**Background**
Owners of private pools want them clean without a trailing cable or a hose. A large pool-equipment brand wants a cordless pool cleaning robot that scrubs and vacuums floor, walls and waterline. It sells under several labels and renews our supply contract every year. Accent colours therefore change between batches, while the body stays the same. We build 20,000 a year.

**Goals**
- Clean pools up to 6 x 10 m and 2.5 m deep, travelling at 10 m/min or more.
- Draw 15 m³/h through a clean filter.
- Hold back particles over 150 micron, and hold at least 2.5 litres of debris.
- Clean a floor for at least 4 hours on one charge.
- Let the owner empty the filter from above without tools, and choose one of four cleaning times with wet hands.
- Let a workshop change worn and clogged parts without opening the dry electrics.

**Constraints**
- At most 480 x 440 x 270 mm, to suit the brand's carton.
- At most 8 kg dry. The carrying handle takes 110 N, which allows for water still draining out, and accepts a pool-pole hook.
- IP68 at the pool's full depth, in chlorinated water. It also stands in the sun.
- Under 30 V d.c. everywhere, fully charged, and at most 100 W in running.
- It charges on land. No motor may run while the charger is plugged in.
- A 12 mm test finger must not reach any dangerous moving part inside the body.
- Accent colours must change without a change to the main body.

The maker is an appliance firm with moulding, machining, press and electronics shops and final assembly. Its suppliers cover castings, rubber, foam, sheet metal, springs, extrusions, surface treatment, motors and cells.

---

**Staying on the wall**

The floor is easy and the wall decides the layout. I budget 7.2 kg dry, or 71 N in air, and add four foam floats so that about 6 N is left in water. Something must carry those 6 N up a vertical wall and also press the wheels against it.

The pump's jet can do both. I estimate its thrust at 7 N. Blown square off the wall, it presses with 7 N but lifts nothing, so the tyres need a friction coefficient of 6/7 = 0.86, too much for wet tile. Turned to 42 degrees from the direction of travel, it presses with 7 x sin 42 = 4.7 N and lifts with 7 x cos 42 = 5.2 N. The tyres then carry 0.8 N, a coefficient of 0.17. The pump duct leans only 20 degrees, because its motor has to lie low, so five vanes in the outlet grille turn the jet the rest of the way.

With so little grip needed, tracks lose their case. From the front axle to a tail axle 292 mm behind, each side would take about a metre of belt, with rollers running in grit. I use two driven front wheels, 164 mm across, which steer by their difference in speed, and one free tail wheel. That wheel doesn't swivel, so its tread is barrel-shaped to slide sideways in turns. The tyres and the soft brush stand slightly ahead of the shell, so they meet the wall first and climb it.

**One dry box, three shafts**

A 37 mm gearmotor on each wheel's axis would reach 18.5 mm behind it, into the filter well, whose front wall starts at about 6 mm. It would also split the dry space in two. Instead both gearmotors lie crosswise behind the filter, in one sealed box with the pump motor, board and battery. Only three shafts leave the box, each through two lip seals.

Outside, acetal gears of module 2 run in the water. A 20-tooth pinion drives two 40-tooth idlers and then a two-section gear on the brush axis. That gear's 13-tooth section drives a 69-tooth ring in the wheel. The ratio is 16/20 x 69/13 = 4.25. A motor of 0.8 N m at 100 rpm gives 23.6 rpm at the wheel, or 12.1 m/min. At 80% efficiency the wheel gets 0.8 x 0.8 x 4.25 = 2.7 N m, or 33 N at the tyre. The 13-tooth section is loaded hardest: its teeth carry 0.8 x 16/20 / 0.013 = 49 N over 6.8 mm, about 14 MPa in bending. The same train turns each brush half at 125 rpm, which saves a fourth motor and its seals.

The front axle is 10 mm stainless bar. If the machine is set down on one tyre's outer edge, 71 N acts 55 mm from the clip groove, where the bar is 8 mm across: 71 x 55 / 50 = 78 MPa.

Seven cells in series reach 29.4 V when full, and eight would reach 33.6 V and break the limit. One string of 2.5 Ah holds 64 Wh, only 16 W over four hours. Two strings hold 25.5 x 5 = 127 Wh.

**Where the water goes**

The brush throws dirt at a floor inlet about 133 x 21 mm, where 15 m³/h moves at 1.5 m/s. The water lifts a silicone flap, which falls shut when the pump stops. It then passes four panels of 120 micron cloth, 456 cm² in all before the frame's bars, at about 0.1 m/s. Nine slots lead it out of the well, under a cover and over the pump motor's housing to an axial impeller.

The basket hangs from the lid and lifts out with it. Two sprung catches hold the lid, and I expect a pull of some 20 N to free them. The basket's floor is a hinged door, so dirt drops out. Its latch has no room to open while the basket is seated.

The impeller turns at 2,700 rpm directly on its motor. That motor loses about 15 W, so it is screwed metal on metal to an aluminium flange that stands in the pumped water.

**What sun, chlorine and 20,000 a year ask for**

At this volume most shapes are injection moulded, many with 2.5 mm walls and 0.6 degrees of draft. The shell, front panel, tail cap, lid and grille are ASA, which stands the sun. Chassis, floor and ducts are ABS, and the motor box is PC-ABS. The grille lies in the sun and guards the impeller, so ABS, which turns brittle there, won't do for it. Tyres, tail tread, brush sleeves and scraper are TPE. The impeller is glass-filled nylon, for stiff blades. The seal flange is die-cast A380, then bored, tapped and powder-coated where it is wet. Shafts and screws that meet the water are 316-type stainless. The accents are separate mouldings: a strip on the lid and a star on each wheel. A new colour leaves the body alone.

The shell's tail tucks in toward the bottom, which costs a collapsing core. I accept that tool, because the alternative is a seam round the body.

Bought parts include the motors, battery, seals, switch, sockets, relief valve and fasteners. The dial carries a magnet that Hall sensors read through a closed window, so it needs no shaft seal. Its four times lie 45 degrees apart. Motor and battery leads stay in the box. Three outside leads, to dial, switch and charge socket, end in M12 plugs on the box's rear wall.

**Building and opening it**

The motor box is built and leak-tested first. Its 3 mm gasket cord closes to 2.4 mm, a squeeze of a fifth. Chassis, front panel, box, axle and idlers follow, then the shell, whose leads are plugged in from below. Brush, impeller, wheels, floor, tail wheel and filter come last, because most of them wear or clog. Six screws free the floor, and two more free a deflector. With its own screw out, the impeller then comes out downward. The box stays shut.

**Against the brief**

- Size: met, 427 x 400 x 243 mm against 480 x 440 x 270, over brush, tail wheel, wheel trims and dial.
- Mass: 7.2 kg against 8 as a budget, to be weighed.
- Speed: met at 24 V and rated load, 12.1 m/min against 10. At 21 V, with the cells nearly empty, at most 12.1 x 21/24 = 10.6 are left at that load, to be tested.
- Pool size: to be tested. The brush is 276 mm wide, so one pass over 60 m² takes at least 60 / (0.276 x 12.1) = 18 minutes.
- Flow: to be tested. The blades sweep about 21 m³/h without slip, against the 15 asked for.
- Filter: missed in fineness, volume to be tested. The 120 micron cloth meets 150, but a little water still gets past it. Butted against the well, the pump cover would leave gaps of up to 0.4 mm. Three foam strips, 2.4 mm thick and squeezed by up to a third, therefore close the cover on the well, the ledge below it on the motor box, and the well on the floor. A bead of silicone seals the cover on the motor box and the guide ring. The well's top edge under the deck, the basket's flange and the inlet's collar are still unsealed, and the first alone leaves 0.2 mm. Strips there have to get round the shell's screw bosses, and mustn't push the lid off catches that yield at some 20 N. Two more slits of 0.2 mm are open: under the pump cover's sides, where they cross the ledge, and between the deflector and the guide ring's plate, at the impeller's inlet. I estimate 2.9 litres, to be measured. About 1.1 of these lie in the lid's hood, so the last part fills less readily.
- Running time: missed at 15 m³/h, to be tested below it. 127 Wh gives 4.4 hours only if the pump is throttled to 29 W in all. At full power it lasts about 1.3 hours, and both the walls and the full 15 m³/h need that power. Four hours at 100 W take 400 Wh, and some 1.5 kg more cells would break the 8 kg. I must ask the buyer whether the four hours may run at less flow.
- Walls and waterline: to be tested. The waterline is the weak spot, since the machine loses buoyancy as its nose emerges.
- Voltage: met, 29.4 V against 30, if the charger keeps within 2%. Power: missed for the instant before the controller acts on a peak, otherwise to be tested. 74 W for the pump and 24 W for the drives leave 2 W for the electronics. Left to their own limit of 1.1 A each, the drives could take 2 x 1.1 x 25.5 = 56 W, which makes 132 W in all. The controller therefore measures all three motors together and holds them to 98 W. It slows the drives first, since slowing the pump costs thrust on walls. I must also ask the buyer whether the 100 W cover that instant; if they do, the drives' own limit has to come down, and so does the pump's cut-off, whose 4.1 A alone allow 105 W.
- Charging: to be tested. The controller is held in reset while the charger is plugged in.
- IP68: to be tested. The box's wide lid is the part to watch.
- Sun and chlorine: to be tested, for the cells' heat in a black body and for acetal and nylon in chlorinated water. The basket door's pins are still A2, and must become A4.
- Handle: 110 N at the bar puts 110 x 59/43 = 151 N on the front pair of screws, 75 N each. The screws' hold, the panel itself and the fit of the pole hook are to be tested.
- Finger: the well's slots are 7.8 mm wide and the gear guards stop 2 mm from the wheels. The grille should stop an 11 mm ball. All to be confirmed with the probe.
- Emptying: needs no tools, but the pull on the lid is to be tested.
- Four times: met in number. The knurled dial should turn at 0.1 N m, or 5 N at its rim, to be tried with wet hands.
- Accent colours: met, by the separate strip and stars.
- Workshop access: met for brush, impeller, wheels and scraper, missed for the shaft seals, which themselves close the box. Each outer seal needs a screwed-on carrier, so that it can be changed while the inner one, whose life is to be tested, keeps the box shut. Room for the carrier's screws and its own ring has to be worked out: the drive seals' bosses end 1 mm from the pinions. The pinions can be changed with the box shut, but only with the shell off.

The gears run in open water and will see fine sand. That keeps the number of sealed shafts at three, but the teeth's life in sand stays open, and has to be tested before release.

The model that follows has neither the seal carriers nor seals for the last joints of well and pump, and its door pins are still A2. All three, and the buyer's answers, hold up its release; the control of drives and pump is software.

design.py (build123d, millimetres) builds the pieces and their assembly, and ends with product, the parts list, where each made piece names the folder of its shop programs. Its other words: bodies: what moves as one, the first standing still; joins: how the copies of a body hold; joints: a tree, each at 0 in the pose drawn; after: joints that move first; stops: copies that meet at the end of a range; couples: gears, screws, belts and cables; rolls: how it runs on the floor; springs: their two ends; cables: drawn only; order: each copy with the way it comes from, and how far; show: about six seconds of the product at work; along: threaded on before the wire is fixed; limbs: a latch, tab or flap that bends as part of its piece; yearly: how many are made in a year; spec: the ratings, loads, sizes and flows of such a product; drives: what moves each axis. Part 1 of 3:

FILE: design.py
"""Y runs rearward from the wheel axis, +X toward the left wheel."""

import functools
from math import acos, atan2, cos, degrees, hypot, pi, radians, sin, sqrt, tan

from build123d import *


ADD, CUT, KEEP = Mode.ADD, Mode.SUBTRACT, Mode.INTERSECT
SIDES = (1, -1)
wall = 2.5
draft = 0.6
gate_room = 0.6  # for the vestige of a gate that lies on a seat

# Axes
wheel_r, wheel_in, wheel_w = 82, 155, 40
brush_y, brush_reach = -41, 56
brush_z = wheel_r - sqrt(brush_reach**2 - brush_y**2)
rear_y, rear_r, rear_w = 292, 49, 72
outlet_y, outlet_z, pump_tilt, grille_tilt, outlet_d = 274, 142, 20, 50, 68
dial_y, dial_top, dial_d = 211, 243, 39

# Upper shell. Tail rows: z, y of the back's middle, then (x, y) across the back to the crease and on along the flank.
tail_rows = [
    (12, 272, (28, 272), (50, 272), (68, 272), (84, 271), (102, 244), (122, 188), (128, 60)),
    (22, 295, (26, 295), (46, 295), (63, 295), (77, 294), (104, 254), (127, 190), (134, 60)),
    (35, 316, (23, 316), (41, 316), (56, 316), (68, 315), (106, 258), (131, 190), (139, 60)),
    (52, 329, (21, 329), (37, 329), (51, 329), (62, 328), (104, 259), (134, 190), (142, 60)),
    (72, 333, (20, 333), (36, 333), (49, 333), (60, 332), (104, 259), (135, 190), (144, 60)),
    (95, 327, (21, 327), (38, 327), (52, 327), (63, 326), (103, 256), (133, 186), (143, 60)),
    (116, 310, (24, 310), (43, 310), (59, 310), (71, 309), (104, 248), (128, 180), (139, 60)),
    (141, 278, (28, 278), (51, 278), (69, 277), (84, 275), (105, 222), (121, 165), (130, 60)),
    (160, 259, (30, 257), (55, 254), (76, 250), (92, 245), (105, 198), (114, 150), (120, 60)),
    (181, 249, (31, 244), (56, 232), (77, 219), (96, 205), (102, 170), (105, 132), (108, 60)),
    (203, 254, (31, 245), (57, 221), (78, 188), (95, 153), (97, 130), (97, 102), (97, 60)),
    (226, 270, (33, 261), (60, 233), (77, 184), (85, 120), (86, 103), (86, 84), (86, 60)),
]
# Side pod rows: z, its root inside the tail, its shoulder, and on along its side.
pod_rows = [
    (9, (84, 262), (134, 242), (158, 195), (175, 125), (184, 40)),
    (20, (88, 260), (131, 238), (155, 192), (173, 124), (182, 40)),
    (34, (96, 252), (127, 231), (152, 186), (170, 122), (180, 40)),
    (52, (104, 236), (134, 215), (153, 176), (169, 118), (179, 40)),
    (74, (112, 215), (143, 196), (156, 163), (168, 112), (177, 40)),
    (100, (116, 186), (150, 167), (157, 142), (164, 102), (172, 40)),
    (125, (112, 155), (147, 134), (152, 115), (157, 90), (163, 40)),
    (151, (104, 112), (135, 92), (139, 80), (142, 64), (146, 40)),
]
deck_z, nose_y, nose_r = 147, -19, 62
# Wheel arch rows: x, centre (y, z), radius. The lip runs on from the last row.
arch_rows = [(116, -19, 85, 60.8), (125, -17.5, 85, 63.6), (133, -14, 85, 67.8), (140, -9, 85, 73.4), (146, -3.2, 85, 79.9), (151, 1.5, 84.7, 85.2), (156, 3.5, 84.5, 87.5)]
arch_out, arch_front = 186, -64
arch_nose, arch_ease = -81.2, 40  # over this angle each way, an arch's front eases back behind the tyre, which meets the wall and climbs it
mouth_x, mouth_z, cheek_z = 147, 85, 56
sill = ((60, 14), (260, 20))  # the lower edge rises toward the tail
seam_y, seam_angle = 106, 52  # the lid parts from the tail along this plane
cap_seat, shell_top = ((150, 203), (266, 220.5)), 219.9
handle_rear, handle_front, handle_wide, handle_narrow, handle_low = -18, -58, 94, 64, 104
panel_x, panel_y, seam_gap = 116, -4.5, 0.2  # the front panel's seams
panel_screws = [(20, -9, 130), (56, -9, 130), (109, -52, 120)]  # x, y and the seat's z; the last takes the handle's pull
notch_x, notch_z = 47, 92
opening_x, opening_wide, opening_front = 104.5, 108, 9.5
deck_screws = [(70, 2), (117.5, 94)]
tail_screw, tail_seat, tail_boss_z = (62, 268), 127, 133
cap_screws, bridge_z = [(38, 186), (22, 237)], 200  # the bridge across the neck carries the tail cap
port_y, port_z, tether_x = 300, 79, -19
lead_slots, lead_y, lead_z = (-72, -82), 232, 152  # a comb hangs the leads of dial and switch behind the motor box

# Lid and tail cap: (rim, crest) from the middle of the nose round to the side.
lid_columns = [
    ((0, -16, 169), (0, -11, 184)), ((34, -12, 172), (27, -5, 187)), ((63, 3, 180), (50, 11, 197)), ((84, 33, 193), (67, 43, 215)),
    ((92, 75, 200), (73, 80, 228)), ((96, 125, 203), (74, 125, 232)), ((94, 185, 205), (70, 185, 232)),
]
lid_rim = [(-24, 163), (-12, 172), (3, 180), (33, 193), (75, 200), (125, 202.5), (190, 204)]
lid_field = [(-26, 173, 14), (6, 195, 14), (35, 214.5, 12), (62, 226.5, 8), (92, 234, 7), (125, 237, 7), (158, 236.7, 8), (195, 234.5, 8)]  # y, z, fall at the sides
# Lid skirt: (foot, neck) under each column
skirt_columns = [
    ((0, -9), (0, -5, 157)), ((58, -9), (33, -3, 159)), ((101, -2), (60, 8, 163)), ((114, 30), (85, 35, 174)),
    ((121, 73), (102, 75, 181)), ((126, 125), (106, 125, 184)), ((126, 185), (105, 185, 186)),
]
fin_top = [(-6, 214), (17, 222), (53, 232), (95, 236.8), (146, 237.6)]
fin_w, fin_foot = 16, (6, 193)
fin_flare = [(-5, 185, 12, 0), (6, 195, 16, 5), (35, 214.5, 14, 4.5), (62, 226.5, 12, 3), (92, 234, 10.5, 1.5), (125, 236.2, 9.5, 0)]  # y, the lid's z, half width, rise
lid_brow = [(0, -13.6), (25, -9.3), (46.5, 1.8), (59.5, 20.5), (64, 45)]  # a steep crescent under the front of the crest
lid_ears = [(80, 60), (86, 116)]
grip_x, grip_y, grip_low = 49, 146, 217
cap_columns = [
    ((0, 267), (0, 257)), ((32, 257), (26, 248)), ((59, 229), (49, 224)), ((79, 192), (63, 190)), ((93, 160), (72, 160)), ((100, 130), (77, 130)),
]
cap_field = [(135, 237, 8), (172, 235.7, 8), (210, 233.8, 8), (245, 231.2, 8), (280, 227.5, 8)]
lid_gap = 0.4
catch_x, catch_w, catch_barb = 60, 14, 1.3  # two tongues under the lid snap below the bridge

# Chassis
floor_z, shelf_z, side_x, side_wall = 18.5, 101, 145, 2.6
well_x, well_front, well_rear = 111, 9.5, 97.5
plenum_rear, plenum_low = 102.5, 41  # the well steps back, so that water from all four meshes gets round to the slots
ledge_y, shelf_x, shelf_rear = -17, 58, 165
cover_screws = [(129, 12), (129, 95)]
support_screw = 1.5

# Gears that run in the water behind the chassis' guards: pinion, transfer idler, idler on the wheel's axle, two-section brush gear, ring in the rim
module, backlash = 2, 0.3
pinion_teeth, idler_teeth, brush_teeth, planet_teeth, ring_teeth = 20, 40, 16, 13, 69
gear_x, gear_w = 146, 6
guard_x, guard_rear, guard_top = 153, 70, 126
pinion_hub, pinion_flats = (-5, 8), 6  # two flats through all of the hub: 13 MPa at the rated torque
transfer_y = module * idler_teeth
motor_y = 134.5
motor_z = wheel_r - sqrt((module * (idler_teeth + pinion_teeth) / 2) ** 2 - (motor_y - transfer_y) ** 2)
wheel_ratio = brush_teeth / pinion_teeth * ring_teeth / planet_teeth
axle_d, axle_half, clip_x, pin_clip_x = 10, 184, 140.3, 140.5
bush_d, bush_l, bush_flange_r, bush_key = 14, 7, 8.5, (8.2, 1, 2)

# Wheels and brush
rim_r, rim_w, rim_keys, web_z, hub_in = 74.5, 38.8, 12, 10, 1.9
tyre_ribs, rib_w, rib_h = 50, 2.8, 2.6
stretch = 0.3  # of the soft tyres and sleeves on their keyed seats, in radius
disc_r, trim_h = 75.5, 3.7
star = [(70, 0), (28, 2), (57, 103)]  # radius and angle of an arm's corners
star_recess = [(37, -12), (16, -17), (32, 95)]
star_angles = {1: 39, -1: 83}
hook_turn, peg_at = -19, (48, -11)
brush_in, brush_l, brush_fins, sleeve_r, core_r, flange_r = 6.8, 131.2, 14, 32.5, 29.5, 35
fin_r = 44.5  # each fin bends 0.6 on the floor as it passes
rear_ribs, rear_holes, rear_hub_r, rear_axle_d, rear_screw_x = 24, 12, 24, 8, 42.3
well_in = 38.2  # the tail wheel's housing

# Sealed motor box and pump
box_plan = [(131.5, 111.5, 6), (131.5, 160, 8), (101, 172, 12), (101, 226, 8)]
box_floor, box_top, box_wall, groove_h = 27.5, 88, 3.5, 2.4
base_t = groove_h + box_wall  # the lid has a whole wall under its groove
box_mounts = [(120, 123), (120, 147)]
roof_port, hood_screw = (84, 184), (61, 213)
box_ports = {"switch": (-82, 73), "dial": (-82, 50), "charge": (82, 50)}  # x and z on the rear wall, in reach from below with the shell on
box_screws = [(0, 105.5), (52, 105.5), (104, 105.5), (137.5, 117), (137.5, 152), (107.5, 181), (107, 219), (76, 232), (26, 232)]
board_posts, board_z = [(31, 127), (31, 158), (31, 201)], 76  # the board hangs face down
motor_x, motor_holes = 127.5, 15.5
battery_y, battery_l, cell_d = 186, 68, 18.6
lid_ribs, strap_x, strap_z = box_floor + 4, 73, 40
tower_r, tower_face = 29.5, -66
pump_holes, post_x, ring_start = 15, 43, -52
pump_pilot = 16  # the motor's pilot sits in the seals' bore, and centres its shaft in them
hood_x, hood_front, ledge_rear = 52, plenum_rear + 5.5, box_plan[0][1] - 1
strip_t, strip_gap = 2.4, 1.6  # foam strips that keep unfiltered water out of the well and the pump cover
window_end, deflector_screw = -20, (42, 24, -45.2)

# Basket
basket_x, basket_front, basket_rear, basket_r, basket_low = 103, 13, 96, 19, 26.3
basket_pillars = [(42, 34, 192), (52, 80, 212)]
mesh_low, mesh_high = 32, 140
door_z, door_top, hinge_y, hinge_z, door_open = 22, 24.3, 93.7, 37, 93
cheek_x, cheek_t, cheek_l, door_pin = 103.3, 3.8, 36, (2.5, 10)
inlet_x, inlet_front, inlet_rear, inlet_top = 68, 30, 54, 48
flap_pegs, flap_t, drain_t, stud_d = (-48, -16, 16, 48), 2, 1, 3
drain_at = (58, 82)
scraper_y, scraper_x, scraper_tabs = 62, 140, (-130, -70, -10, 10, 70, 130)

# Dial, switch and leads
cap_wall_y, switch_at, switch_lead = 174, (-56, 214.5), (-54, 210.5)
dial_seat, dial_ears, dial_push, dial_start, dial_turn = 225, 33.5, 1.5, 202.5, 135
dial_marks, magnet_r = [dial_start + dial_turn * k / 3 for k in range(4)], 24
spring_d, spring_wire, dial_board_r, ear_z, ear_t = 33.6, 1.4, 26.3, -3, 3
float_x, side_float_at = 81.5, (128, 45)
back_d, back_z, cup_l = 10.4, (-10.5, -14.5), 11  # the wired backs of switch and charge socket, and the cups in which they are potted
lead_d, wire_d = 5, 2  # sheathed leads outside the motor box, and the wires in it
# Upright sockets on the main board, in the bay between the gear motors: x, y
board_plugs = {"left motor": (32, 142.5), "battery": (18, 143), "switch": (1, 143), "pump": (-16, 143), "right motor": (-32, 142.5),
               "water": (21.5, 128), "charge": (11, 128), "dial": (-19, 128)}
vh_pitch, xh_pitch, ph_pitch = 3.96, 2.5, 2  # JST VH, XH and PH
board_pins = {  # of the red and the black wire, from the socket's middle
    **{name: ((0, 2 * xh_pitch), (0, xh_pitch)) for name in ("left motor", "right motor")},
    **{name: ((red * pitch, 0), (black * pitch, 0)) for name, pitch, red, black in (
        ("battery", vh_pitch, -1, 0), ("switch", vh_pitch, 0.5, -0.5), ("pump", vh_pitch, 1.5, 0.5), ("charge", xh_pitch, -0.5, 0.5), ("dial", ph_pitch, 1.5, 0.5), ("water", ph_pitch, 0.5, -0.5))},
}


def slab(points, x0, x1):
    """The (y, z) outline, run across from x0 to x1."""
    return Solid.extrude(Face(Wire.make_polygon([(x0, y, z) for y, z in points])), (x1 - x0, 0, 0))


def block(x0, x1, y0, y1, z0, z1):
    return Solid.make_box(abs(x1 - x0), abs(y1 - y0), abs(z1 - z0), Plane((min(x0, x1), min(y0, y1), min(z0, z1))))


def cone(at, way, length, d0, d1=None):
    """A boss, peg or hole from at along way, d0 across at its start and d1 at its end."""
    plane = Plane(at, z_dir=way)
    return Solid.make_cylinder(d0 / 2, length, plane) if d1 in (None, d0) else Solid.make_cone(d0 / 2, d1 / 2, length, plane)


def pilot(at, way, depth, d=2.8):
    """A cored hole for a tapping screw, d across at its mouth."""
    return cone(at, way, depth, d, d - 2 * depth * tan(radians(draft)))


def spun(profile, plane=Plane.XY):
    """The (radius, height) outline, revolved about the plane's z."""
    return Solid.revolve(Face(Wire.make_polygon([plane.from_local_coords((r, 0, h)) for r, h in profile])), 360, Axis(plane.origin, plane.z_dir))


def stud(at, way, grip, staked):
    """Passes through grip, and is then heat staked to a head of the same volume."""
    r = stud_d / 2
    end = [(r, grip), (stud_d, grip), (2.2, grip + r), (0, grip + r)] if staked else [(r, grip), (r - 0.1, grip + 3 * r), (0, grip + 3 * r)]
    return spun([(0, 0), (r, 0), *end], Plane(at, z_dir=way))


def outline(points, radius=0, inset=0, z=0):
    """A closed counter-clockwise outline at height z with round corners, moved in by inset."""
    corners, edges, count = [Vector(*p[:2], z) for p in points], [], len(points)
    ends = []
    for k, p in enumerate(corners):
        a, b = (p - corners[k - 1]).normalized(), (corners[(k + 1) % count] - p).normalized()
        turn = atan2(a.cross(b).Z, a.dot(b))
        inward, side = Vector(-a.Y - b.Y, a.X + b.X).normalized(), 1 if turn > 0 else -1
        r = points[k][2] if len(points[k]) > 2 else radius
        p, r = p + inward * (inset / cos(turn / 2)), r and max(r - side * inset, 0.3)
        back = r * tan(abs(turn) / 2)
        ends.append((p - a * back, p + inward * side * r * (1 / cos(turn / 2) - 1), p + b * back, r))
    for k, (start, middle, end, r) in enumerate(ends):
        if r:
            edges.append(Edge.make_three_point_arc(start, middle, end))
        edges.append(Edge.make_line(end, ends[(k + 1) % count][0]))
    return Wire(edges)


def drafted(points, z0, z1, angle=draft, radius=0, inset=0, plane=Plane.XY):
    """The outline raised from z0 to z1; it narrows toward z1 by angle a side."""
    low = outline(points, radius, inset, z0)
    if not angle:
        return plane * Solid.extrude(Face(low), (0, 0, z1 - z0))
    return plane * Solid.make_loft([low, outline(points, radius, inset + abs(z1 - z0) * tan(radians(angle)), z1)], ruled=True)


def oblong(x0, x1, y0, y1):
    x0, x1, y0, y1 = *sorted((x0, x1)), *sorted((y0, y1))
    return [(x0, y0), (x1, y0), (x1, y1), (x0, y1)]


def both_sides(half):
    """The +X half of an outline, front to rear, and its mirror image."""
    return [*half, *((-p[0], *p[1:]) for p in reversed(half) if p[0])]


def pairs(places):
    return [(s * x, *rest) for x, *rest in places for s in (SIDES if x else (1,))]


def polar(r, angle):
    return r * cos(radians(angle)), r * sin(radians(angle))


def turns(shape, count, start=0):
    return [shape.rotate(Axis.Z, start + 360 * k / count) for k in range(count)]


def mirrored(*shapes):
    return [*shapes, *(s.mirror(Plane.YZ) for s in shapes)]


def level(line, y):
    """The height at y of the straight line through two (y, z) points."""
    (y0, z0), (y1, z1) = line
    return z0 + (z1 - z0) * (y - y0) / (y1 - y0)


def seam_at(z, gap=0):
    return seam_y + (z - deck_z) / tan(radians(seam_angle)) + gap / sin(radians(seam_angle))


def sculpt(rows, creases, inset=0, planes=None, ruled=False, past=0):
    """A loft through flat rows of points. Each row runs counter-clockwise, breaks at the creases and is closed by a line.
    With inset it is the room inside a wall of that thickness, which runs on by past beyond the closing line."""
    last, marks = len(rows[0]) - 1, [0, *creases, len(rows[0]) - 1]

    def rate(points, k):
        steps = [(b - a) for a, b in zip(points[max(k - 1, 0):], points[max(k, 1):k + 2])]
        return sum((s / s.length**2 for s in steps), Vector()).normalized()

    def moved(i, k):
        up, flat = rate([row[k] for row in rows], i), planes[i] if planes else Vector(0, 0, 1)
        normals = [rate(rows[i][a:b + 1], k - a).cross(up).normalized() for a, b in zip(marks, marks[1:]) if a <= k <= b]
        ways = [n - flat * n.dot(flat) for n in normals]
        if len(ways) == 1:
            return rows[i][k] - ways[0] * (inset / ways[0].dot(ways[0]))
        aa, ab, bb = ways[0].dot(ways[0]) + 0.01, ways[0].dot(ways[1]), ways[1].dot(ways[1]) + 0.01
        return rows[i][k] - (ways[0] * (bb - ab) + ways[1] * (aa - ab)) * (inset / (aa * bb - ab * ab))

    wires = []
    for i, row in enumerate(rows):
        points = [moved(i, k) for k in range(last + 1)] if inset else list(row)
        for end, inner in ((0, 1), (last, last - 1)):
            points[end] += (points[end] - points[inner]).normalized() * past
        edges = []
        for a, b in zip(marks, marks[1:]):
            middle, run = rows[len(rows) // 2], [0]
            for p, q in zip(middle[a:b], middle[a + 1:b + 1]):
                run.append(run[-1] + (q - p).length)
            edges.append(Edge.make_spline(points[a:b + 1], parameters=run) if b - a > 1 else Edge.make_line(points[a], points[b]))
        wires.append(Wire([*edges, Edge.make_line(points[-1], points[0])]))
    return Solid.make_loft(wires, ruled)


def finer(rows):
    """A row between each two, on the smooth curve through them: a loft through few rows bulges."""
    ends = [[3 * a - 3 * b + c for a, b, c in zip(*three)] for three in (rows[:3], rows[:-4:-1])]
    padded, out = [ends[0], *rows, ends[1]], []
    for k, row in enumerate(rows[:-1]):
        out += [row, [(9 * (b + c) - a - d) / 16 for a, b, c, d in zip(*padded[k:k + 4])]]
    return [*out, rows[-1]]


def across(half):
    """A row of points from the +X side through the middle to the -X side, from its half that starts in the middle."""
    return [*(Vector(*p) for p in reversed(half)), *(Vector(-p[0], *p[1:]) for p in half if p[0])]


def gear_outline(teeth, z=0, thin=backlash / 2, tip=1.0, root=1.25):
    """Involute teeth at 20 degrees, the first on +X, each thinned by thin."""
    pitch = module * teeth / 2
    base, top, low = pitch * cos(radians(20)), pitch + tip * module, pitch - root * module
    roll = lambda r: tan(acos(min(base / r, 1))) - acos(min(base / r, 1))
    half = lambda r: degrees((pi * module / 2 - thin) / (2 * pitch) + roll(pitch) - roll(r))
    start, edges = max(base, low), []
    flank = [start, (2 * start + top) / 3 if low < base else (start + top) / 2, top]
    for k in range(teeth):
        point = lambda r, way, k=k: Vector(*polar(r, 360 * k / teeth + way * half(r)), z)
        rise, fall = [point(r, -1) for r in flank], [point(r, 1) for r in reversed(flank)]
        foot = [point(low, 1), point(low, -1, k + 1)]
        if low < base:
            edges += [Edge.make_line(point(low, -1), rise[0]), Edge.make_line(fall[-1], foot[0])]
        edges += [Edge.make_three_point_arc(*rise), Edge.make_line(rise[-1], fall[0]), Edge.make_three_point_arc(*fall), Edge.make_line(*foot)]
    return Wire(edges)


def toothed(teeth, z0, z1, **form):
    return Solid.extrude(Face(gear_outline(teeth, z0, **form)), (0, 0, z1 - z0))


def star_points(corners):
    return [polar(r, a + 120 * k) for k in range(3) for r, a in corners]


UP, DOWN, REAR, FRONT, LEFT = (0, 0, 1), (0, 0, -1), (0, 1, 0), (0, -1, 0), (1, 0, 0)


# ---- The skin: each body is given with an inset, 0 for its outside and wall for the room inside

@functools.cache
def tail_body(inset=0):
    rows = [across([(0, back, z), *((x, y, z) for x, y in points)]) for z, back, *points in tail_rows]
    return sculpt(rows, (3, 11), inset, past=4 * inset)


@functools.cache
def pod_body(inset=0):
    rows = []
    for z, root, shoulder, *side in pod_rows:
        bulge = ((root[0] + 2 * shoulder[0]) / 3 + 2, (root[1] + 2 * shoulder[1]) / 3 + 3)
        rows.append(across([(x, y, z) for x, y in (root, bulge, shoulder, *side)]))
    return sculpt(finer(rows), (3, 5, 6, 8), inset, past=2 * inset)


@functools.cache
def arch_body(inset=0):
    rows = []
    for k, (x, y, z, r) in enumerate(arch_rows):
        a, b = arch_rows[max(k - 1, 0)], arch_rows[min(k + 1, len(arch_rows) - 1)]
        steep = inset * (hypot(1, (b[3] - a[3]) / (b[0] - a[0])) - 1) * (k < len(arch_rows) - 1)
        rows.append((x, y - steep, z, r - inset - steep))
    rings, (c, s) = [], polar(1, arch_ease)
    for x, y, z, r in finer(rows):
        top, nose, low = Vector(x, y - r * c, z + r * s), Vector(x, max(y - r, arch_nose + inset), z), Vector(x, y - r * c, z - r * s)
        front = Edge.make_spline([top, nose, low], [(0, -s, -c), DOWN, (0, s, -c)], parameters=[k * r * radians(arch_ease) for k in range(3)], scale=False)
        rings.append(Wire([front, Edge.make_three_point_arc(low, (x, y + r, z), top)]))
    plane = Plane((x, y, z), x_dir=(0, 0, -1), z_dir=(1, 0, 0))
    lean = (arch_out - x) * tan(radians(draft)) * (2 * inset / wall - 1)
    lip = Solid.make_cone(r, r + lean + 1e-3, arch_out - x + inset, plane)
    return Solid.make_loft(rings).fuse(lip)


def deck_body(inset=0):
    z, r, x = deck_z - nose_r, nose_r - inset, arch_rows[-2][0]
    rim = Wire([
        Edge.make_three_point_arc((-x, nose_y, z + r), (-x, nose_y - r, z), (-x, nose_y, z - r)),
        *Wire.make_polygon([(-x, nose_y, z - r), (-x, 45 + 2 * inset, z - r), (-x, 45 + 2 * inset, z + r), (-x, nose_y, z + r)], close=False).edges()])
    slot = drafted(both_sides([(handle_narrow, handle_front), (handle_wide, handle_rear)]), deck_z + 3, handle_low - 3 * (not inset), 1, 7, -inset)
    deck = Solid.extrude(Face(rim), (2 * x, 0, 0)) - slot
    lip = [e for e in deck.edges() if abs(e.center().X) < handle_wide and e.bounding_box().size.X < 2 * handle_wide and e.bounding_box().min.Z > handle_low + 10]
    return deck if inset else deck.fillet(2.4, lip)


@functools.cache
def shell_body(inset=0):
    """Tail, pods, deck and arches in one, below the seats of the lid and the tail cap. The room runs out through the lid's seam."""
    top, bridge = deck_z - inset, bridge_z - inset * 0.8
    roof = [(350, bridge - 0.9 * inset), (seam_at(bridge, -inset), bridge)] if inset else [(350, level(cap_seat, 350)), (seam_at(cap_seat[0][1]), cap_seat[0][1])]
    under = [(0, -10), (350, -10), *roof, (seam_at(top, -inset), top), (0, top)]
    rear = tail_body(inset).fuse(pod_body(inset)) & slab(under, -200, 200)
    return rear.fuse(deck_body(inset)).fuse(*mirrored(arch_body(inset))).solid()


def canopy(columns, planes, inset, bow=0.7):
    """The shoulder that leans in from a rim to a crest, through rows on planes (z at y = 0, slope)."""
    rows = []
    for z0, slope in planes:
        half = []
        for rim, crest in columns:
            rim, run = Vector(*rim), Vector(*crest) - Vector(*rim)
            t = (z0 + slope * rim.Y - rim.Z) / (run.Z - slope * run.Y)
            p = rim + run * (bow * t if t < 0 else bow * t + (1 - bow) * t * t if t < 1 else 1 + (2 - bow) * (t - 1))
            half.append((p.X, p.Y, z0 + slope * p.Y))
        rows.append(across(half)[::-1] if columns[0][0][1] < columns[-1][0][1] else across(half))
    return sculpt(rows, (), inset, [Vector(0, -slope, 1).normalized() for _, slope in planes])


def field(rows, inset):
    """All that lies under a crowned top."""
    wires = []
    for k, (y, z, fall) in enumerate(rows):
        a, b = rows[max(k - 1, 0)], rows[min(k + 1, len(rows) - 1)]
        z -= inset * hypot(1, (b[1] - a[1]) / (b[0] - a[0]))
        crown = Edge.make_three_point_arc((105, y, z - fall), (0, y, z), (-105, y, z - fall))
        wires.append(Wire([crown, *Wire.make_polygon([(-105, y, z - fall), (-105, y, 130), (105, y, 130), (105, y, z - fall)], close=False).edges()]))
    return Solid.make_loft(wires)


def under_curve(points, x0, x1, low, lift=0):
    """All that lies between a smooth (y, z) curve and the height low."""
    curve = [Vector(x0, y, z + lift) for y, z in points]
    rest = Wire.make_polygon([curve[-1], (x0, curve[-1].Y, low), (x0, curve[0].Y, low), curve[0]], close=False)
    return Solid.extrude(Face(Wire([Edge.make_spline(curve), *rest.edges()])), (x1 - x0, 0, 0))


def behind_seam(gap):
    return slab([(seam_at(130, gap), 130), (300, 130), (300, 260), (seam_at(260, gap), 260)], -140, 140)


@functools.cache
def lid_body(inset=0):
    planes = [(163, 0.15), (175, 0.19), (187, 0.22), (199, 0.24), (212, 0.25)]
    shoulder = canopy(lid_columns, planes, inset)
    brow = sculpt([across([(x, y + back, z) for x, y in lid_brow])[::-1] for z, back in ((172, 0), (222, 3))], (), ruled=True)
    return (shoulder if inset else shoulder + brow) & field(lid_field, inset)


@functools.cache
def skirt_body(inset=0):
    foot, neck, head = [], [], []
    for (base, waist), (rim, _) in zip(skirt_columns, lid_columns):
        base, waist, rim = Vector(*base, deck_z), Vector(*waist), Vector(*rim)
        foot.append(tuple(base + (base - waist) * (2 / (waist.Z - deck_z))))
        neck.append(tuple(waist))
        head.append(tuple(waist + (rim - waist) * ((190 + 0.2 * waist.Y - waist.Z) / (rim - waist).dot(Vector(0, -0.2, 1)))))
    planes = [Vector(0, 0, 1), Vector(0, -0.2, 1).normalized(), Vector(0, -0.2, 1).normalized()]
    return sculpt([across(half)[::-1] for half in (foot, neck, head)], (), inset, planes, ruled=True)


@functools.cache
def cap_body(inset=0):
    crest = ((160, 232.5), (257, 229.5))
    columns = [((*rim, level(cap_seat, rim[1])), (*top, level(crest, top[1]))) for rim, top in cap_columns]
    planes = [((1 - t) * level(cap_seat, 0) + t * level(crest, 0), (1 - t) * (level(cap_seat, 1) - level(cap_seat, 0)) + t * (level(crest, 1) - level(crest, 0))) for t in (-0.2, 0.15, 0.5, 0.85, 1.25)]
    body = (canopy(columns, planes, inset, 0.35) & field(cap_field, inset)).solid()
    return body if inset else body.fillet(6, [body.edges().filter_by(lambda edge: edge.length > 250).sort_by(Axis.Z)[-1]])


# ---- Covers

pump_plane = Plane((0, outlet_y, outlet_z), x_dir=(1, 0, 0), z_dir=(0, *polar(1, pump_tilt)))  # z runs with the jet, y down
grille_plane = Plane((0, outlet_y, outlet_z), x_dir=(1, 0, 0), z_dir=(0, *polar(1, grille_tilt))).move(Pos(0, *polar(2, grille_tilt - 90)))  # square to the tail's back


@functools.cache
def port_frame():
    """On the left flank, z pointing out of it and y up."""
    at, normal = max(tail_body().find_intersection_points(Axis((0, port_y, port_z), (1, 0, 0))), key=lambda hit: hit[0].X)
    return Plane(at, x_dir=Vector(0, 0, 1).cross(normal), z_dir=normal)


def deck_pockets():
    return [spun([(0, -7), (1.95, -7), (1.95, -3.2), (3.7, -3.2), (3.9, 1), (0, 1)], Plane((x, y, deck_z))) for x, y in pairs(deck_screws)]


def seat_holes():
    """The tail cap's screws pass through the bridge, and so do the leads of dial and switch, whose plugs are wired on afterwards."""
    holes = [*((x, y, 3.9) for x, y in pairs(cap_screws)), (0, dial_y, 30), (*switch_lead, 9)]
    return [cone((x, y, bridge_z - 5), UP, 6, d, d + 0.2) for x, y, d in holes]


def outlet_hole():
    return Solid.make_loft([Plane.XZ.offset(-y) * Pos(0, outlet_z + 2) * Wire.make_ellipse(outlet_d / 2 + grow, 25 + grow) for y, grow in ((240, 0.2), (320, 1.2))], ruled=True)


def port_holes():
    """A countersunk seat for the charge socket, and a hole for its cover's tether."""
    peg = port_frame().from_local_coords((tether_x, 0, -1.3))
    return [spun([(0, -3.4), (7.45, -3.4), (10.39, 0.8), (0, 0.8)], port_frame()), cone(peg - Vector(4, 0, 0), (1, 0, 0), 8, 4.2, 4.4)]


def make_shell():
    with BuildPart() as shell:
        add(shell_body())
        add(shell_body(wall), mode=CUT)
        inside_rim = drafted(both_sides([(91, 130), (90.5, 152), (84.5, 166), (80, 176), (76, 185), (76, 300)]), bridge_z, 224, 0)
        add([tail_body(wall) & inside_rim, block(-60, 60, 240, 280, shell_top, 224)], mode=CUT)
        # Lower edge, brush mouth, wheel openings and the tail wheel's notch
        add(slab([(-100, -20), (350, -20), (350, level(sill, 350)), (58, level(sill, 58)), (58, cheek_z), (-100, cheek_z)], -200, 200), mode=CUT)
        add(drafted(oblong(-mouth_x, mouth_x, 0, mouth_z), 0, 100, 0, 8, plane=Plane.XZ), mode=CUT)
        add(mirrored(drafted([(wheel_in - 1.5, -100), (200, -100), (200, -4), (arch_out - 3, -16, 0), (wheel_in - 1.5, arch_front)], 0, 200, 0)), mode=CUT)
        add(drafted([(-notch_x - 1, 0), (notch_x + 1, 0), (notch_x, notch_z), (-notch_x, notch_z)], -350, -250, 0, plane=Plane.XZ), mode=CUT)
        add(block(-panel_x, panel_x, -100, panel_y, 0, 200), mode=CUT)
        # Basket opening, screw seats and the way to the brush support's screw, under the lid
        add(drafted(both_sides([(opening_x, opening_front, basket_r + 6), (opening_x, 48), (opening_wide, 52), (opening_wide, 125, 14)]), deck_z - 4, deck_z + 1, 0), mode=CUT)
        add(cone((0, support_screw, deck_z - 4), UP, 5, 7.5), mode=CUT)
        add([cone((x, y, deck_z - 1), (0, 0, -1), 5, 12.4, 12) for x, y in pairs(deck_screws)])
        add([*deck_pockets(), *seat_holes(), outlet_hole(), *port_holes()], mode=CUT)
        add(drafted(oblong(-3.5, 3.5, cap_wall_y, cap_wall_y + wall), bridge_z, bridge_z - gate_room, 3), mode=CUT)  # for the gate under the tail cap's wall
        # Bosses for the bottom cover
        for x, y in pairs([tail_screw]):
            add(cone((x, y, tail_boss_z), UP, 25, 7, 7.6) & tail_body(wall / 2))
            add(pilot((x, y, tail_boss_z), UP, 11), mode=CUT)
        # The comb for two leads
        add(drafted(oblong(lead_slots[0] + 5, lead_slots[1] - 5, lead_y - 0.7, lead_y + 0.7), lead_z - 6, 176, -draft) & tail_body(wall / 2))
        add([drafted([(x - 3.2, lead_z - 7), (x + 3.2, lead_z - 7), (x + 2.5, lead_z + 2.6, 2.5), (x - 2.5, lead_z + 2.6, 2.5)], -lead_y - 2, 2 - lead_y, 0, plane=Plane.XZ) for x in lead_slots], mode=CUT)
    return shell.part


def make_front_panel():
    """The barrel between the arches, with the handle slot. Six screws hold it to the chassis, and its end flanges close the seams from behind."""
    x, axis = panel_x - seam_gap, Plane((0, nose_y, deck_z - nose_r), z_dir=(1, 0, 0))
    inner = nose_r - wall
    with BuildPart() as panel:
        add(deck_body())
        add(deck_body(wall), mode=CUT)
        add(block(-x, x, -100, panel_y - seam_gap, mouth_z, 200), mode=KEEP)
        flange = spun([(inner - 2.4, x - 2), (inner + 0.5, x - 4), (inner + 0.5, x), (inner - 0.5, x), (inner - 0.5, x + 4), (inner - 2.4, x + 4)], axis)
        add(mirrored(flange & block(0, 200, -100, nose_y, mouth_z + 8, 200)))
        for bx, by, bz in pairs(panel_screws):
            add(cone((bx, by, bz), UP, 20, 7, 7.5) & deck_body(wall / 2))
            if by > handle_rear:
                add(drafted(oblong(bx - 0.8, bx + 0.8, handle_rear + 1, by), bz, deck_z - 1, -draft))
            add(pilot((bx, by, bz), UP, 13), mode=CUT)
    return panel.part


def lid_bosses():
    return pairs(basket_pillars)


def fin_body(inset=0):
    """The fin leans forward over its foot."""
    (y0, z0), (y1, z1) = fin_top[0], fin_foot
    plan = [(-fin_w / 2, y0, 4), (fin_w / 2, y0, 4), (fin_w / 2 - 1, grip_y, 0), (1 - fin_w / 2, grip_y, 0)]
    blade = drafted(plan, 245, 180, -0.6 - 0.6 * bool(inset), 0, inset)
    lean = slab([(y0 - 5 + inset * 1.15, z0 + 8), (y1 + 5 + inset * 1.15, z1 - 9), (y1 + 5, 170), (200, 170), (200, 250), (y0 - 5, 250)], -20, 20)
    return blade & lean & under_curve([(y0 - 10, z0 - 4), *fin_top, (grip_y + 10, fin_top[-1][1])], -20, 20, 170, -inset)


def fin_flank(inset=0):
    """The bevel along each side of the fin's foot."""
    rows = []
    for y, z, half, rise in fin_flare:
        side = [(half + 6, -6), (half, -0.3), (fin_w / 2 - 1.5, rise)]
        rows.append(Wire.make_polygon([(x, y, z + up - 1.3 * inset) for x, up in both_sides(side)]))
    return Solid.make_loft(rows)


def fin_room(inset=wall):
    """The fin is hollow; its channel leads the hood's air over the bulkhead."""
    return drafted(oblong(inset - 7.5, 7.5 - inset, 9.5 + inset, 112 - inset), 185, 240, 0.6, 2) & under_curve(fin_top, -20, 20, 170, -inset)


def ear_seat(y):
    return level(lid_rim[3:5] if y < lid_rim[4][0] else lid_rim[4:6], y) - 0.8


def grip_notch(grow=0):
    return drafted([(-grip_x + 6, grip_y), (grip_x - 6, grip_y), (grip_x, 180), (-grip_x, 180)], 245, 195, 1, 5, -grow)


def grip_slots():
    """In the grip's front wall; they let the air out from under the lid's roof."""
    return mirrored(drafted(oblong(10, 15, grip_y - 5, grip_y + 1), grip_low - 1, 240, 1) & field(lid_field, wall + 0.1))


strip_pegs = (25, 70, 120)
catch_z, catch_root = bridge_z - 0.8 * wall, 230
catch_y = seam_at(catch_z) - 0.3


def catch():
    """A tongue whose barb has a slope each way: a pull of some 20 N on the grip frees the lid, which weighs 4 N."""
    y, z, tip = catch_y, catch_z, catch_y + 0.3 + catch_barb
    tongue = drafted(oblong(catch_x - catch_w / 2, catch_x + catch_w / 2, y - 2.2, y), z - 6, 240, -0.5) & field(lid_field, wall / 2)
    root = block(catch_x - catch_w / 2, catch_x + catch_w / 2, y - 1, tip + 0.4, catch_root, 240) & field(lid_field, wall / 2)
    return tongue.fuse(root, slab([(y - 1, z - 6), (y, z - 6), (tip, z - 2.2), (tip, z - 1.6), (y, z), (y - 1, z)], catch_x - catch_w / 2 + 1, catch_x + catch_w / 2 - 1))


def make_lid_top():
    with BuildPart() as lid:
        add(lid_body())
        add(fin_body())
        add(fin_flank())
        add(lid_body(wall) - (grip_notch(wall) & block(-70, 70, 100, 200, grip_low, 260)), mode=CUT)
        add([fin_room(), fin_flank(wall)], mode=CUT)
        add(slab([(-3.5, 225), (-3.3, 214), (6.3, 197.5), (9.3, 197.5), (9.7, 225)], -5.2, 5.2), mode=CUT)  # cores the fin's nose under the strip
        add([grip_notch(), behind_seam(-lid_gap), under_curve(lid_rim, -140, 140, 100)], mode=CUT)
        add(grip_slots(), mode=CUT)
        add(mirrored(catch()))
        # Bosses for the skirt and the basket, and holes for the strip's pegs
        for x, y in pairs(lid_ears):
            add(cone((x, y, ear_seat(y)), UP, 30, 6, 6.7) & lid_body(wall / 2))
            add(pilot((x, y, ear_seat(y)), UP, 30, 2.3) & lid_body(wall + 0.1), mode=CUT)
        for x, y, z in lid_bosses():
            add(cone((x, y, z), UP, 30, 7, 7.7) & field(lid_field, wall / 2))
            add(pilot((x, y, z), UP, 30) & field(lid_field, wall + 0.1), mode=CUT)
        add([cone((0, y, 215), UP, 30, 3) for y in strip_pegs], mode=CUT)
    return lid.part


def strip_plan():
    return drafted([(-fin_w / 2 + 0.4, fin_top[0][0] + 0.2, 4), (fin_w / 2 - 0.4, fin_top[0][0] + 0.2, 4), (fin_w / 2 - 1.4, grip_y - 1, 1), (1.4 - fin_w / 2, grip_y - 1, 1)], 200, 250, 0)


def strip_curve(lift):
    (y0, z0) = fin_top[0]
    return under_curve([(y0 - 10, z0 - 4), *fin_top, (grip_y + 10, fin_top[-1][1])], -20, 20, 170, lift)


def make_lid_strip():
    with BuildPart() as strip:
        add(strip_plan())
        add(strip_curve(1.6), mode=KEEP)
        add(strip_curve(0), mode=CUT)
        add([(cone((0, y, 215), UP, 30, 2.8) & strip_curve(0.8)) - strip_curve(-4) for y in strip_pegs])
    return strip.part


def skirt_bulkhead():
    """The wall that closes the hood behind the basket; it is thickest at the rim."""
    y, rows = basket_rear + 3, ((deck_z + wall, 0.9), (201.4, 1.4), (236, 1.05))
    return slab([*((y + half, z) for z, half in rows), *((y - half, z) for z, half in reversed(rows))], -130, 130)


def skirt_ears(high):
    return mirrored(*(drafted(oblong(x - 4.8, x + 16, y - 4.8, y + 4.8), ear_seat(y) - 2, ear_seat(y) - 2 + high, 0, 4) for x, y in lid_ears))


def make_lid_skirt():
    with BuildPart() as skirt:
        add(skirt_body())
        add(skirt_body(wall), mode=CUT)
        # Four ears take the top's bosses in their sockets; the screws close the seam while its cement sets
        add([ear & skirt_body(wall / 2) for ear in skirt_ears(3)])
        add([spun([(0, -3), (1.6, -3), (1.6, 0), (3.08, 0), (3.2, 8), (0, 8)], Plane((x, y, ear_seat(y)))) for x, y in pairs(lid_ears)], mode=CUT)
        add(under_curve(lid_rim, -140, 140, deck_z + 0.3), mode=KEEP)
        add(behind_seam(-lid_gap), mode=CUT)
        wall_low = skirt_bulkhead() & skirt_body(wall / 2) & under_curve(lid_rim, -140, 140, 100)
        add(wall_low.fuse(skirt_bulkhead() & lid_body(wall + 0.2) & block(-140, 140, 0, 200, 199, 250)))
        add(drafted(oblong(-12, 12, basket_rear, basket_rear + 6), 228.5, 240, -3), mode=CUT)  # vents the hood as the robot sinks
    return skirt.part


def cap_bosses():
    return [*((x, y, bridge_z) for x, y in pairs(cap_screws)), *((s * dial_ears, dial_y, dial_seat + ear_z) for s in SIDES)]


def wall_holes(past=1):
    """In the tail cap's front wall: the switch's hole, and over it a vent that the lid hides."""
    x, z = switch_at
    return [cone((x, cap_wall_y + 3, z), (0, -1, 0), 3 + past, 12.1, 12.1 + 0.04 * (3 + past)),
            drafted(oblong(x - 3, x + 9, z + 12, z + 15), -cap_wall_y - 3, past - cap_wall_y, -1, 1.4, plane=Plane.XZ)]


def dial_detent(grow=0):
    """A ridge on the dial's flange; the spring holds it in a notch of the collar, and 0.1 N m turns it out."""
    return slab([(-1 - grow, 3.4), (1 + grow, 3.4), (0.1 + grow / 2, 4 + grow), (-0.1 - grow / 2, 4 + grow)], 20.2 - 8 * grow, 21.8 + 8 * grow)


def make_tail_cap():
    with BuildPart() as cap:
        add(cap_body())
        add(cap_body(wall), mode=CUT)
        add(slab([(100, 100), (300, 100), (300, level(cap_seat, 300) + 0.2), (100, level(cap_seat, 100) + 0.2)], -140, 140), mode=CUT)
        # Front wall with the power switch, and the collar round the dial
        front = slab([(cap_wall_y + 0.3, bridge_z), (cap_wall_y + 2.2, bridge_z), (cap_wall_y + 2.65, 240), (cap_wall_y - 0.15, 240)], -95, 95)
        add((front & cap_body(wall / 2) & block(-95, 95, 0, 300, level(cap_seat, cap_wall_y) + 0.6, 250)).fuse(front & block(-78, 78, 0, 300, 0, 212)))
        add(behind_seam(0), mode=KEEP)
        add(cone((0, dial_y, dial_seat + 3.5), UP, 12, 44, 44.4) & field(cap_field, wall / 2))
        add([cone((0, dial_y, dial_seat), UP, 15, dial_d + 0.9, dial_d + 0.6), *wall_holes()], mode=CUT)
        for x, y, z in cap_bosses():
            low = z == bridge_z
            add(cone((x, y, z), UP, 40, 7 if low else 5.8, 7.9 if low else 6.7) & field(cap_field, wall / 2))
            add(pilot((x, y, z), UP, 40, 2.8 if low else 2.3) & field(cap_field, wall + 0.1), mode=CUT)
        add([Pos(0, dial_y, dial_seat) * notch for notch in turns(dial_detent(0.1), 8, dial_start)], mode=CUT)
        # A tick for each of the dial's four times
        tick = drafted(oblong(23, 27, -0.5, 0.5), dial_seat, dial_top, 0)
        add([(Pos(0, dial_y) * tick.rotate(Axis.Z, angle)) - field(cap_field, 0.4) for angle in dial_marks], mode=CUT)
    return cap.part


def make_dial():
    """A knurled ring. Its flange stays under the tail cap; a lug carries the magnet and meets the stops."""
    top, r = dial_top - dial_seat, dial_d / 2
    with BuildPart() as dial:
        add(spun([(13.3, dial_push), (14.7, dial_push), (14.9, top - 2), (17.1, top - 2), (17.3, dial_push), (22, dial_push), (22, 3.5), (r - 0.3, 3.5), (r - 0.5, top - 0.8), (r - 1.3, top), (13.15, top)]))
        add(turns(Solid.make_loft([Wire.make_polygon([(r - 0.9, -w, z), (r - out, -w / 2, z), (r - out, w / 2, z), (r - 0.9, w, z)]) for z, w, out in ((3.5, 1, -0.1), (top - 1, 0.8, 0.1))]), 36, 5))
        add([drafted(oblong(21, 26.5, -2.8, 2.8), dial_push, 3.5, 0), *turns(dial_detent(), 2, 90)])
        add([cone((magnet_r, 0, 0), UP, 5, 3.08), block(14, r, -0.5, 0.5, top - 0.4, top)], mode=CUT)
    return dial.part


stop_turn = 10.8


def make_light_window():
    """A clear cup round the dial board, whose post shows the lights in the middle of the dial."""
    top = dial_top - dial_seat
    with BuildPart() as window:
        add(spun([(0, top), (12.2, top), (12.8, top - 0.6), (13, 0), (28.7, 0), (28.8, ear_z - ear_t), (28.6, -15), (26.7, -15), (26.55, -7.4), (25, -7.4), (24.9, -2), (11, -2), (10.8, top - 2), (0, top - 2)]))
        add(drafted(oblong(-dial_ears - 4, dial_ears + 4, -4, 4), ear_z - ear_t, ear_z, 0, 3.9) - cone((0, 0, ear_z), DOWN, ear_t, 54))
        add([cone((s * dial_ears, 0, ear_z), DOWN, ear_t, 3.2) for s in SIDES], mode=CUT)
        add([cone((*polar(24.5, a), 0), UP, 3.2, 3.6) for a in (dial_start - stop_turn, dial_start + dial_turn + stop_turn)])
    return window.part


def make_dial_board():
    with BuildPart() as board:
        with BuildSketch():
            Circle(dial_board_r)
        extrude(amount=1.6)
    return board.part


def flank(lift):
    """The tail as the port's cover lies on it, in the port's frame."""
    return tail_body(-lift).moved(port_frame().location.inverse())

def make_port_cover():
    with BuildPart() as cover:
        with BuildSketch(Plane.XY.offset(-8)):
            SlotOverall(54, 28, rotation=90)
            with Locations((-17, 0)):
                RectangleRounded(16, 24, 3)
        extrude(amount=12)
        add(flank(1.6), mode=KEEP)
        add(flank(0.05), mode=CUT)
        add(spun([(3, 0.5), (3, -5), (4.6, -5), (5.3, -3.8), (5.3, -2.8), (4.9, -2), (4.9, 0.5)]))  # plugs the socket
        add(spun([(0, 0.6), (0, -7), (1.2, -7), (2.9, -3.6), (2.9, -3.1), (2, -3.1), (2, 0.6)], Plane((tether_x, 0, 0))))  # barbed tether peg
        add(Solid.extrude(Face(Wire.make_polygon([(-9, 4, 0.8), (11, 4, 0.8), (8, 4, 7), (5, 4, 7)])), (0, 2, 0)))
    return cover.part


def back_skin(depth, plane):
    """All of the tail that lies depth or more under its skin, in the plane's frame."""
    return tail_body(depth).moved(plane.location.inverse())


grille_r, grille_depth, grille_vanes = 33.2, wall + 2, (-25, -14.5, 2.5, 14.5, 25)


def make_grille():
    """Flush with the tail, and cemented into it from inside. Its vanes turn the jet to some 42 degrees: of 7 N, 4.7 press the robot on the wall."""
    r, low = grille_r, -9
    with BuildPart() as grille:
        add(Solid.make_loft([Pos(0, 0, z) * Wire.make_ellipse(r - grow, r + 2.2 - grow) for z, grow in ((-6, -0.1), (12, 0.15))], ruled=True))
        add((cone((0, 0, -9), UP, 24, 2 * r + 11) - back_skin(grille_depth + 1, grille_plane)) & back_skin(wall, grille_plane))  # flange
        add(cone((0, 0, -10), UP, 25, 2 * r - 3.6, 2 * r - 3), mode=CUT)
        add([spun([(a - 0.9, -6), (a + 0.9, -6), (a + 0.6, 12), (a - 0.6, 12)]) for a in (0.3 * r, 0.6 * r)])
        add(turns(drafted(oblong(0.3 * r, r - 0.8, -0.9, 0.9), -6, 12, 1), 5, 90))
        add(back_skin(0, grille_plane), mode=KEEP)
        add(back_skin(grille_depth, grille_plane), mode=CUT)
        for y in grille_vanes:  # the screwdriver passes between the second and the third, and no finger does
            half = sqrt(r**2 - y**2)
            vane = Solid.make_loft([outline(oblong(-x, x, y - t, y + t), z=z) for x, t, z in ((half - 8, 0.6, low), (half + 1, 0.85, 3))], ruled=True)
            add(vane & back_skin(3, grille_plane))
    return grille.part


# ---- Wheels, gears and brush: each is built along its own Z, which points outward

def rim_key(grow=0):
    return drafted(oblong(rim_r - 2, rim_r + 1.3 + grow, -1.8 - grow, 1.8 + grow), 1, rim_w - 4, draft)


def hook_windows():
    return turns(drafted(oblong(25.5, 29.6, -4.6, 4.6), web_z - 1, web_z + 4, 0), 3, hook_turn)


def bush_notch(plane):
    """Takes a bush's two keys; plane lies under its flange."""
    x, y, deep = bush_key
    return plane * block(-x - 0.15, x + 0.15, -y - 0.1, y + 0.1, -deep - 0.2, 1)


def make_rim():
    hub_top = axle_half - wheel_in - 1.3
    with BuildPart() as rim:
        add(spun([(7, -hub_in), (9.8, -hub_in), (10, web_z), (71.5, web_z), (71.6, 0), (76.3, 0), (76.3, 1.5), (rim_r, 1.5), (rim_r - 0.4, rim_w), (71.8, rim_w), (71.5, web_z + 3),
                  (10, web_z + 3), (9.8, hub_top), (7, hub_top), (7, hub_top - bush_l), (6.6, hub_top - bush_l), (6.45, web_z), (6.5, bush_l - hub_in), (7, bush_l - hub_in)]))
        add(cone((0, 0, 2), UP, web_z - 2, 145) - toothed(ring_teeth, 1, web_z + 1, thin=-backlash / 2, tip=1.23, root=0.65))
        add(turns(rim_key(), rim_keys))
        add(turns(drafted(oblong(9, 72.5, -1, 1), web_z + 2, hub_top - 3), 6, 11))
        add([*turns(cone((50, 0, web_z - 1), UP, 5, 24), 6, 41), *hook_windows(), bush_notch(Plane.XY.offset(hub_top)), bush_notch(Plane((0, 0, -hub_in), (1, 0, 0), DOWN))], mode=CUT)
    return rim.part


def make_tyre():
    """Stretched over the rim and keyed to it, between its flange and the hub disc."""
    body, seat = wheel_r - rib_h, rim_r - stretch
    with BuildPart() as tyre:
        add(spun([(76.4, 0), (body, 0), (body, wheel_w - 1), (body - 1, wheel_w), (disc_r + 0.2, wheel_w), (disc_r + 0.2, rim_w - 0.1), (seat - 0.4, rim_w - 0.1), (seat, 1.6), (76.4, 1.6)]))
        with BuildSketch(Plane.XZ) as rib:
            Polygon((body - 1, 0), (wheel_r - 0.6, 0), (wheel_r - 0.02, 1), (wheel_r - 0.02, wheel_w - 1.2), (wheel_r - 1, wheel_w - 0.2), (body - 1, wheel_w - 0.2), align=None)
        add(turns(extrude(rib.sketch, amount=rib_w / 2, both=True, mode=Mode.PRIVATE).solid(), tyre_ribs))
        add(turns(rim_key(0.05), rim_keys), mode=CUT)
    return tyre.part


def disc_windows():
    """Steel passes through these, under the trim, to form the hooks' barbs."""
    return turns(Solid.make_loft([Wire.make_polygon([(a, -w, z), (b, -w, z), (b, w, z), (a, w, z)]) for z, a, b, w in ((web_z - 0.1, 29.4, 30.6, 3.9), (rim_w + 3, 29.05, 32, 4.7))]), 3, hook_turn)


def make_hub_disc():
    top = rim_w + wall
    with BuildPart() as disc:
        add(spun([(0, rim_w), (69.6, rim_w), (69.8, rim_w - 5), (71.4, rim_w - 5), (71.6, rim_w), (disc_r, rim_w), (disc_r, top - 1.3), (disc_r - 3.6, top), (0, top)]))
        # Snap hooks with a slope each way: some 20 N pull the disc off the wheel's screw
        stem = Solid.make_loft([Wire.make_polygon([(a, -w, z), (b, -w, z), (b, w, z), (a, w, z)]) for z, a, b, w in ((web_z - 0.1, 27, 29.4, 3.6), (rim_w + 0.5, 26.3, 29.08, 4))])
        barb = Solid.make_loft([Wire.make_polygon([(a, -w, z), (b, -w, z), (b, w, z), (a, w, z)]) for z, a, b, w in ((web_z - 5, 27.5, 28.7, 3.5), (web_z - 0.8, 27.05, 30.4, 3.6), (web_z - 0.1, 27, 29.4, 3.6))], ruled=True)
        add(turns(stem.fuse(barb), 3, hook_turn))
        add([*disc_windows(), *turns(cone((*polar(*peg_at), rim_w - 1), UP, 5, stud_d + 0.2), 3)], mode=CUT)
    return disc.part


def make_trim(staked=True):
    with BuildPart() as trim:
        add(drafted(star_points(star), 0, 1.7, 3))
        add(drafted(star_points(star), 1.7, trim_h, 38, inset=1.7 * tan(radians(3))))
        add(drafted(star_points(star_recess), trim_h, trim_h - 1.4, 42), mode=CUT)
        add(cone((0, 0, 0), UP, gate_room, 6, 5), mode=CUT)  # for the hub disc's gate
        add(turns(stud((*polar(*peg_at), 0), DOWN, wall, staked), 3))
    return trim.part


def make_bush():
    """A wear part that slips into its seat: its keys stop it turning, and the next piece on the shaft traps its flange."""
    r, (x, y, deep) = bush_d / 2 - 0.05, bush_key
    with BuildPart() as bush:
        add(spun([(5.1, 0), (5.1, 0.7), (5.4, 1), (bush_flange_r, 1), (bush_flange_r, 0), (r, 0), (r, 0.6 - bush_l), (r - 0.3, -bush_l), (5.4, -bush_l), (5.1, 0.3 - bush_l)]))
        add(turns(block(6, x, -y, y, -deep, 0), 2))
    return bush.part


def gear_pockets(teeth, hub_r):
    """Leave a web of 2.6 between hub and teeth."""
    rim = module * (teeth / 2 - 1.25) - 2.6
    return [spun([(hub_r, z0), (rim, z0), (rim - 0.2, z1), (hub_r + 0.2, z1)]) for z0, z1 in ((0, gear_w / 2 - 1.3), (gear_w, gear_w / 2 + 1.3))]


def make_idler():
    """With all its play used, it passes the tyre by 1."""
    r = axle_d / 2 + 0.1
    with BuildPart() as idler:
        add(toothed(idler_teeth, 0, gear_w))
        add(gear_pockets(idler_teeth, 8), mode=CUT)
        add([spun([(0, 0), (r + 0.3, 0), (r, 0.3), (r, gear_w), (0, gear_w)]), *turns(cone((22, 0, 0), UP, gear_w, 15), 6)], mode=CUT)
    return idler.part


def make_pinion():
    """Pressed on the motor shaft's two flats, up to their shoulders; a screw and washer keep it there."""
    (low, top), flat = pinion_hub, pinion_flats / 2 - 0.02
    with BuildPart() as pinion:
        add(toothed(pinion_teeth, 0, gear_w))
        add(gear_pockets(pinion_teeth, 7.4), mode=CUT)
        add([cone((0, 0, 0), DOWN, -low, 14.8, 14.5), cone((0, 0, gear_w), UP, top - gear_w, 14.8, 14.6)])
        add(cone((0, 0, low), UP, top - low, 8.05) & block(-flat, flat, -6, 6, low, top), mode=CUT)
        add(cone((0, 0, low), UP, 0.4, 8.9, 8.05) & drafted(oblong(-flat - 0.4, flat + 0.4, -6, 6), low, low + 0.4, 45), mode=CUT)
    return pinion.part


gear_flats, gear_end, gear_step = 3.9, -16, gear_w + 2


def gear_collar():
    """The idler's tips reach inside the small section's. Within this cone the large section's teeth run on, and leave the idler room for its end play and tilt."""
    tip_d = module * (planet_teeth + 2)
    return cone((0, 0, gear_w), UP, gear_step - gear_w, tip_d + 0.8, tip_d + 0.2)


def make_brush_gear():
    """The large section is driven by the idler, the small one drives the wheel's ring, and the flats on its journal turn the brush."""
    top = wheel_in + web_z - 1.2 - gear_x
    with BuildPart() as gear:
        add(toothed(brush_teeth, 0, gear_w))
        add(toothed(brush_teeth, gear_w, gear_step) & gear_collar())
        add(Solid.make_loft([gear_outline(planet_teeth, gear_step), gear_outline(planet_teeth, top, backlash / 2 + 0.26, 0.94, 1.31)], ruled=True))
        add([spun([(0, 0), (10.2, 0), (10.1, 4.2), (0, 4.2)]), spun([(0, 7.2), (7.3, 7.2), (7.5, top), (0, top)])], mode=CUT)
        add(spun([(0, 4.2), (4.95, 4.2), (4.83, -5), (4.72, gear_end + 0.6), (4.2, gear_end), (0, gear_end)]))
        add(turns(Solid.extrude(Face(Wire.make_polygon([(gear_flats, -6, -5), (6, -6, -5), (6, -6, gear_end), (gear_flats - 0.15, -6, gear_end)])), (0, 12, 0)), 2), mode=CUT)
        add(cone((0, 0, gear_end), UP, 24, 3.7, 4.2), mode=CUT)
    return gear.part


core_taper = brush_l * tan(radians(0.55))


def core_key(grow=0):
    return Solid.make_loft([Wire.make_polygon([(r - 1, -w - grow, z), (r + 1 + grow, -w - grow, z), (r + 1 + grow, w + grow, z), (r - 1, w + grow, z)])
                            for z, r, w in ((0, core_r - core_taper, 0.8), (brush_l + 0.3, core_r, 2.1))])


def make_brush_core():
    end, socket = brush_l + 0.3 + wall, gear_x + gear_end - brush_in
    with BuildPart() as core:
        add(spun([(core_r - core_taper - 1.6, 0), (core_r - core_taper, 0), (core_r, end - wall), (flange_r, end - wall), (flange_r - 0.1, end), (0, end), (0, socket - 12), (3.6, socket - 12), (3.8, socket - wall),
                  (7.2, socket - wall), (7.4, end - wall), (core_r - core_taper - 1.6 - 1.5, end - wall)]))
        add([*turns(core_key(), 3), spun([(5.1, end), (6.5, end), (6.5, end + 0.8), (5.1, end + 0.8)])])  # keys, and a thrust ring against the bush in the side wall
        add(turns(cone((17, 0, end - 4), UP, 5, 11), 4, 45), mode=CUT)
        add(cone((0, 0, socket), UP, 12, 9.7, 10) & drafted(oblong(-gear_flats + 0.05, gear_flats - 0.05, -6, 6), socket, end + 1, -0.7), mode=CUT)
        add(pilot((0, 0, socket), DOWN, 12), mode=CUT)
    return core.part


def make_brush_cap():
    bore = core_r - core_taper - 1.6
    with BuildPart() as cap:
        add(spun([(7, -2.8), (flange_r - 0.1, -2.8), (flange_r, -0.3), (core_r - core_taper, -0.3), (core_r - core_taper, 0), (bore - 0.02, 0), (bore - 0.15, 6), (bore - 1.9, 6), (bore - 2.2, -0.3), (9.6, -0.3), (9.4, 6), (7.3, 6), (7.2, 3.3), (7, 3.1)]))
        add(bush_notch(Plane((0, 0, -2.8), (1, 0, 0), DOWN)), mode=CUT)
    return cap.part


def make_brush_sleeve():
    with BuildPart() as sleeve:
        with BuildSketch() as section:
            Circle(sleeve_r)
            with PolarLocations(0, brush_fins, 1):
                Polygon((sleeve_r - 1, -1), (fin_r, -0.55), (fin_r, 0.55), (sleeve_r - 1, 1), align=None)
            fillet([v for v in section.vertices() if hypot(v.X, v.Y) < sleeve_r + 1], 2.5)
        extrude(amount=brush_l)
        add([cone((0, 0, 0), UP, brush_l + 0.3, 2 * (core_r - core_taper - stretch), 2 * (core_r - stretch)), *turns(core_key(0.05), 3)], mode=CUT)
    return sleeve.part


def support_outline():
    """(y, z) round the brush's centre and up to the chassis' ledge."""
    return [(brush_y - 14, brush_z - 14, 13), (brush_y + 14, brush_z - 14, 10), (5.5, wheel_r - 22, 5), (5.5, shelf_z, 0), (ledge_y - 8, shelf_z, 0), (brush_y - 14, brush_z + 8, 10)]


def support_hole():
    return pilot((0, support_screw, shelf_z), DOWN, 11.5)


def make_brush_support():
    """A plate between the brush halves with a stub for each. Its fork rests on the wheel axle, and one screw holds it."""
    with BuildPart() as support:
        add(drafted(support_outline(), 0, 1.6, 2, plane=Plane.YZ))
        add(drafted(support_outline(), 0, -1.6, 2, plane=Plane.YZ))
        add(mirrored(spun([(0, 0), (8.5, 0), (8.4, 2.8), (4.97, 2.8), (4.87, 11.4), (4.3, 12), (0, 12)], Plane((0, brush_y, brush_z), z_dir=(1, 0, 0)))))
        add(mirrored(drafted(oblong(support_screw - 3.3, support_screw + 3.3, shelf_z - 12.5, shelf_z), 0, 3.3, 1, plane=Plane.YZ)))
        add([*mirrored(cone((0, brush_y, brush_z), (1, 0, 0), 13, 4.8, 5.2)), support_hole()], mode=CUT)
        add(drafted([(-5.1, wheel_r - 5.1, 5), (9, wheel_r - 5.1), (9, wheel_r + 5.1), (-5.1, wheel_r + 5.1, 5)], -4, 4, 0, plane=Plane.YZ), mode=CUT)
    return support.part


clip_groove = (8, 1.05)
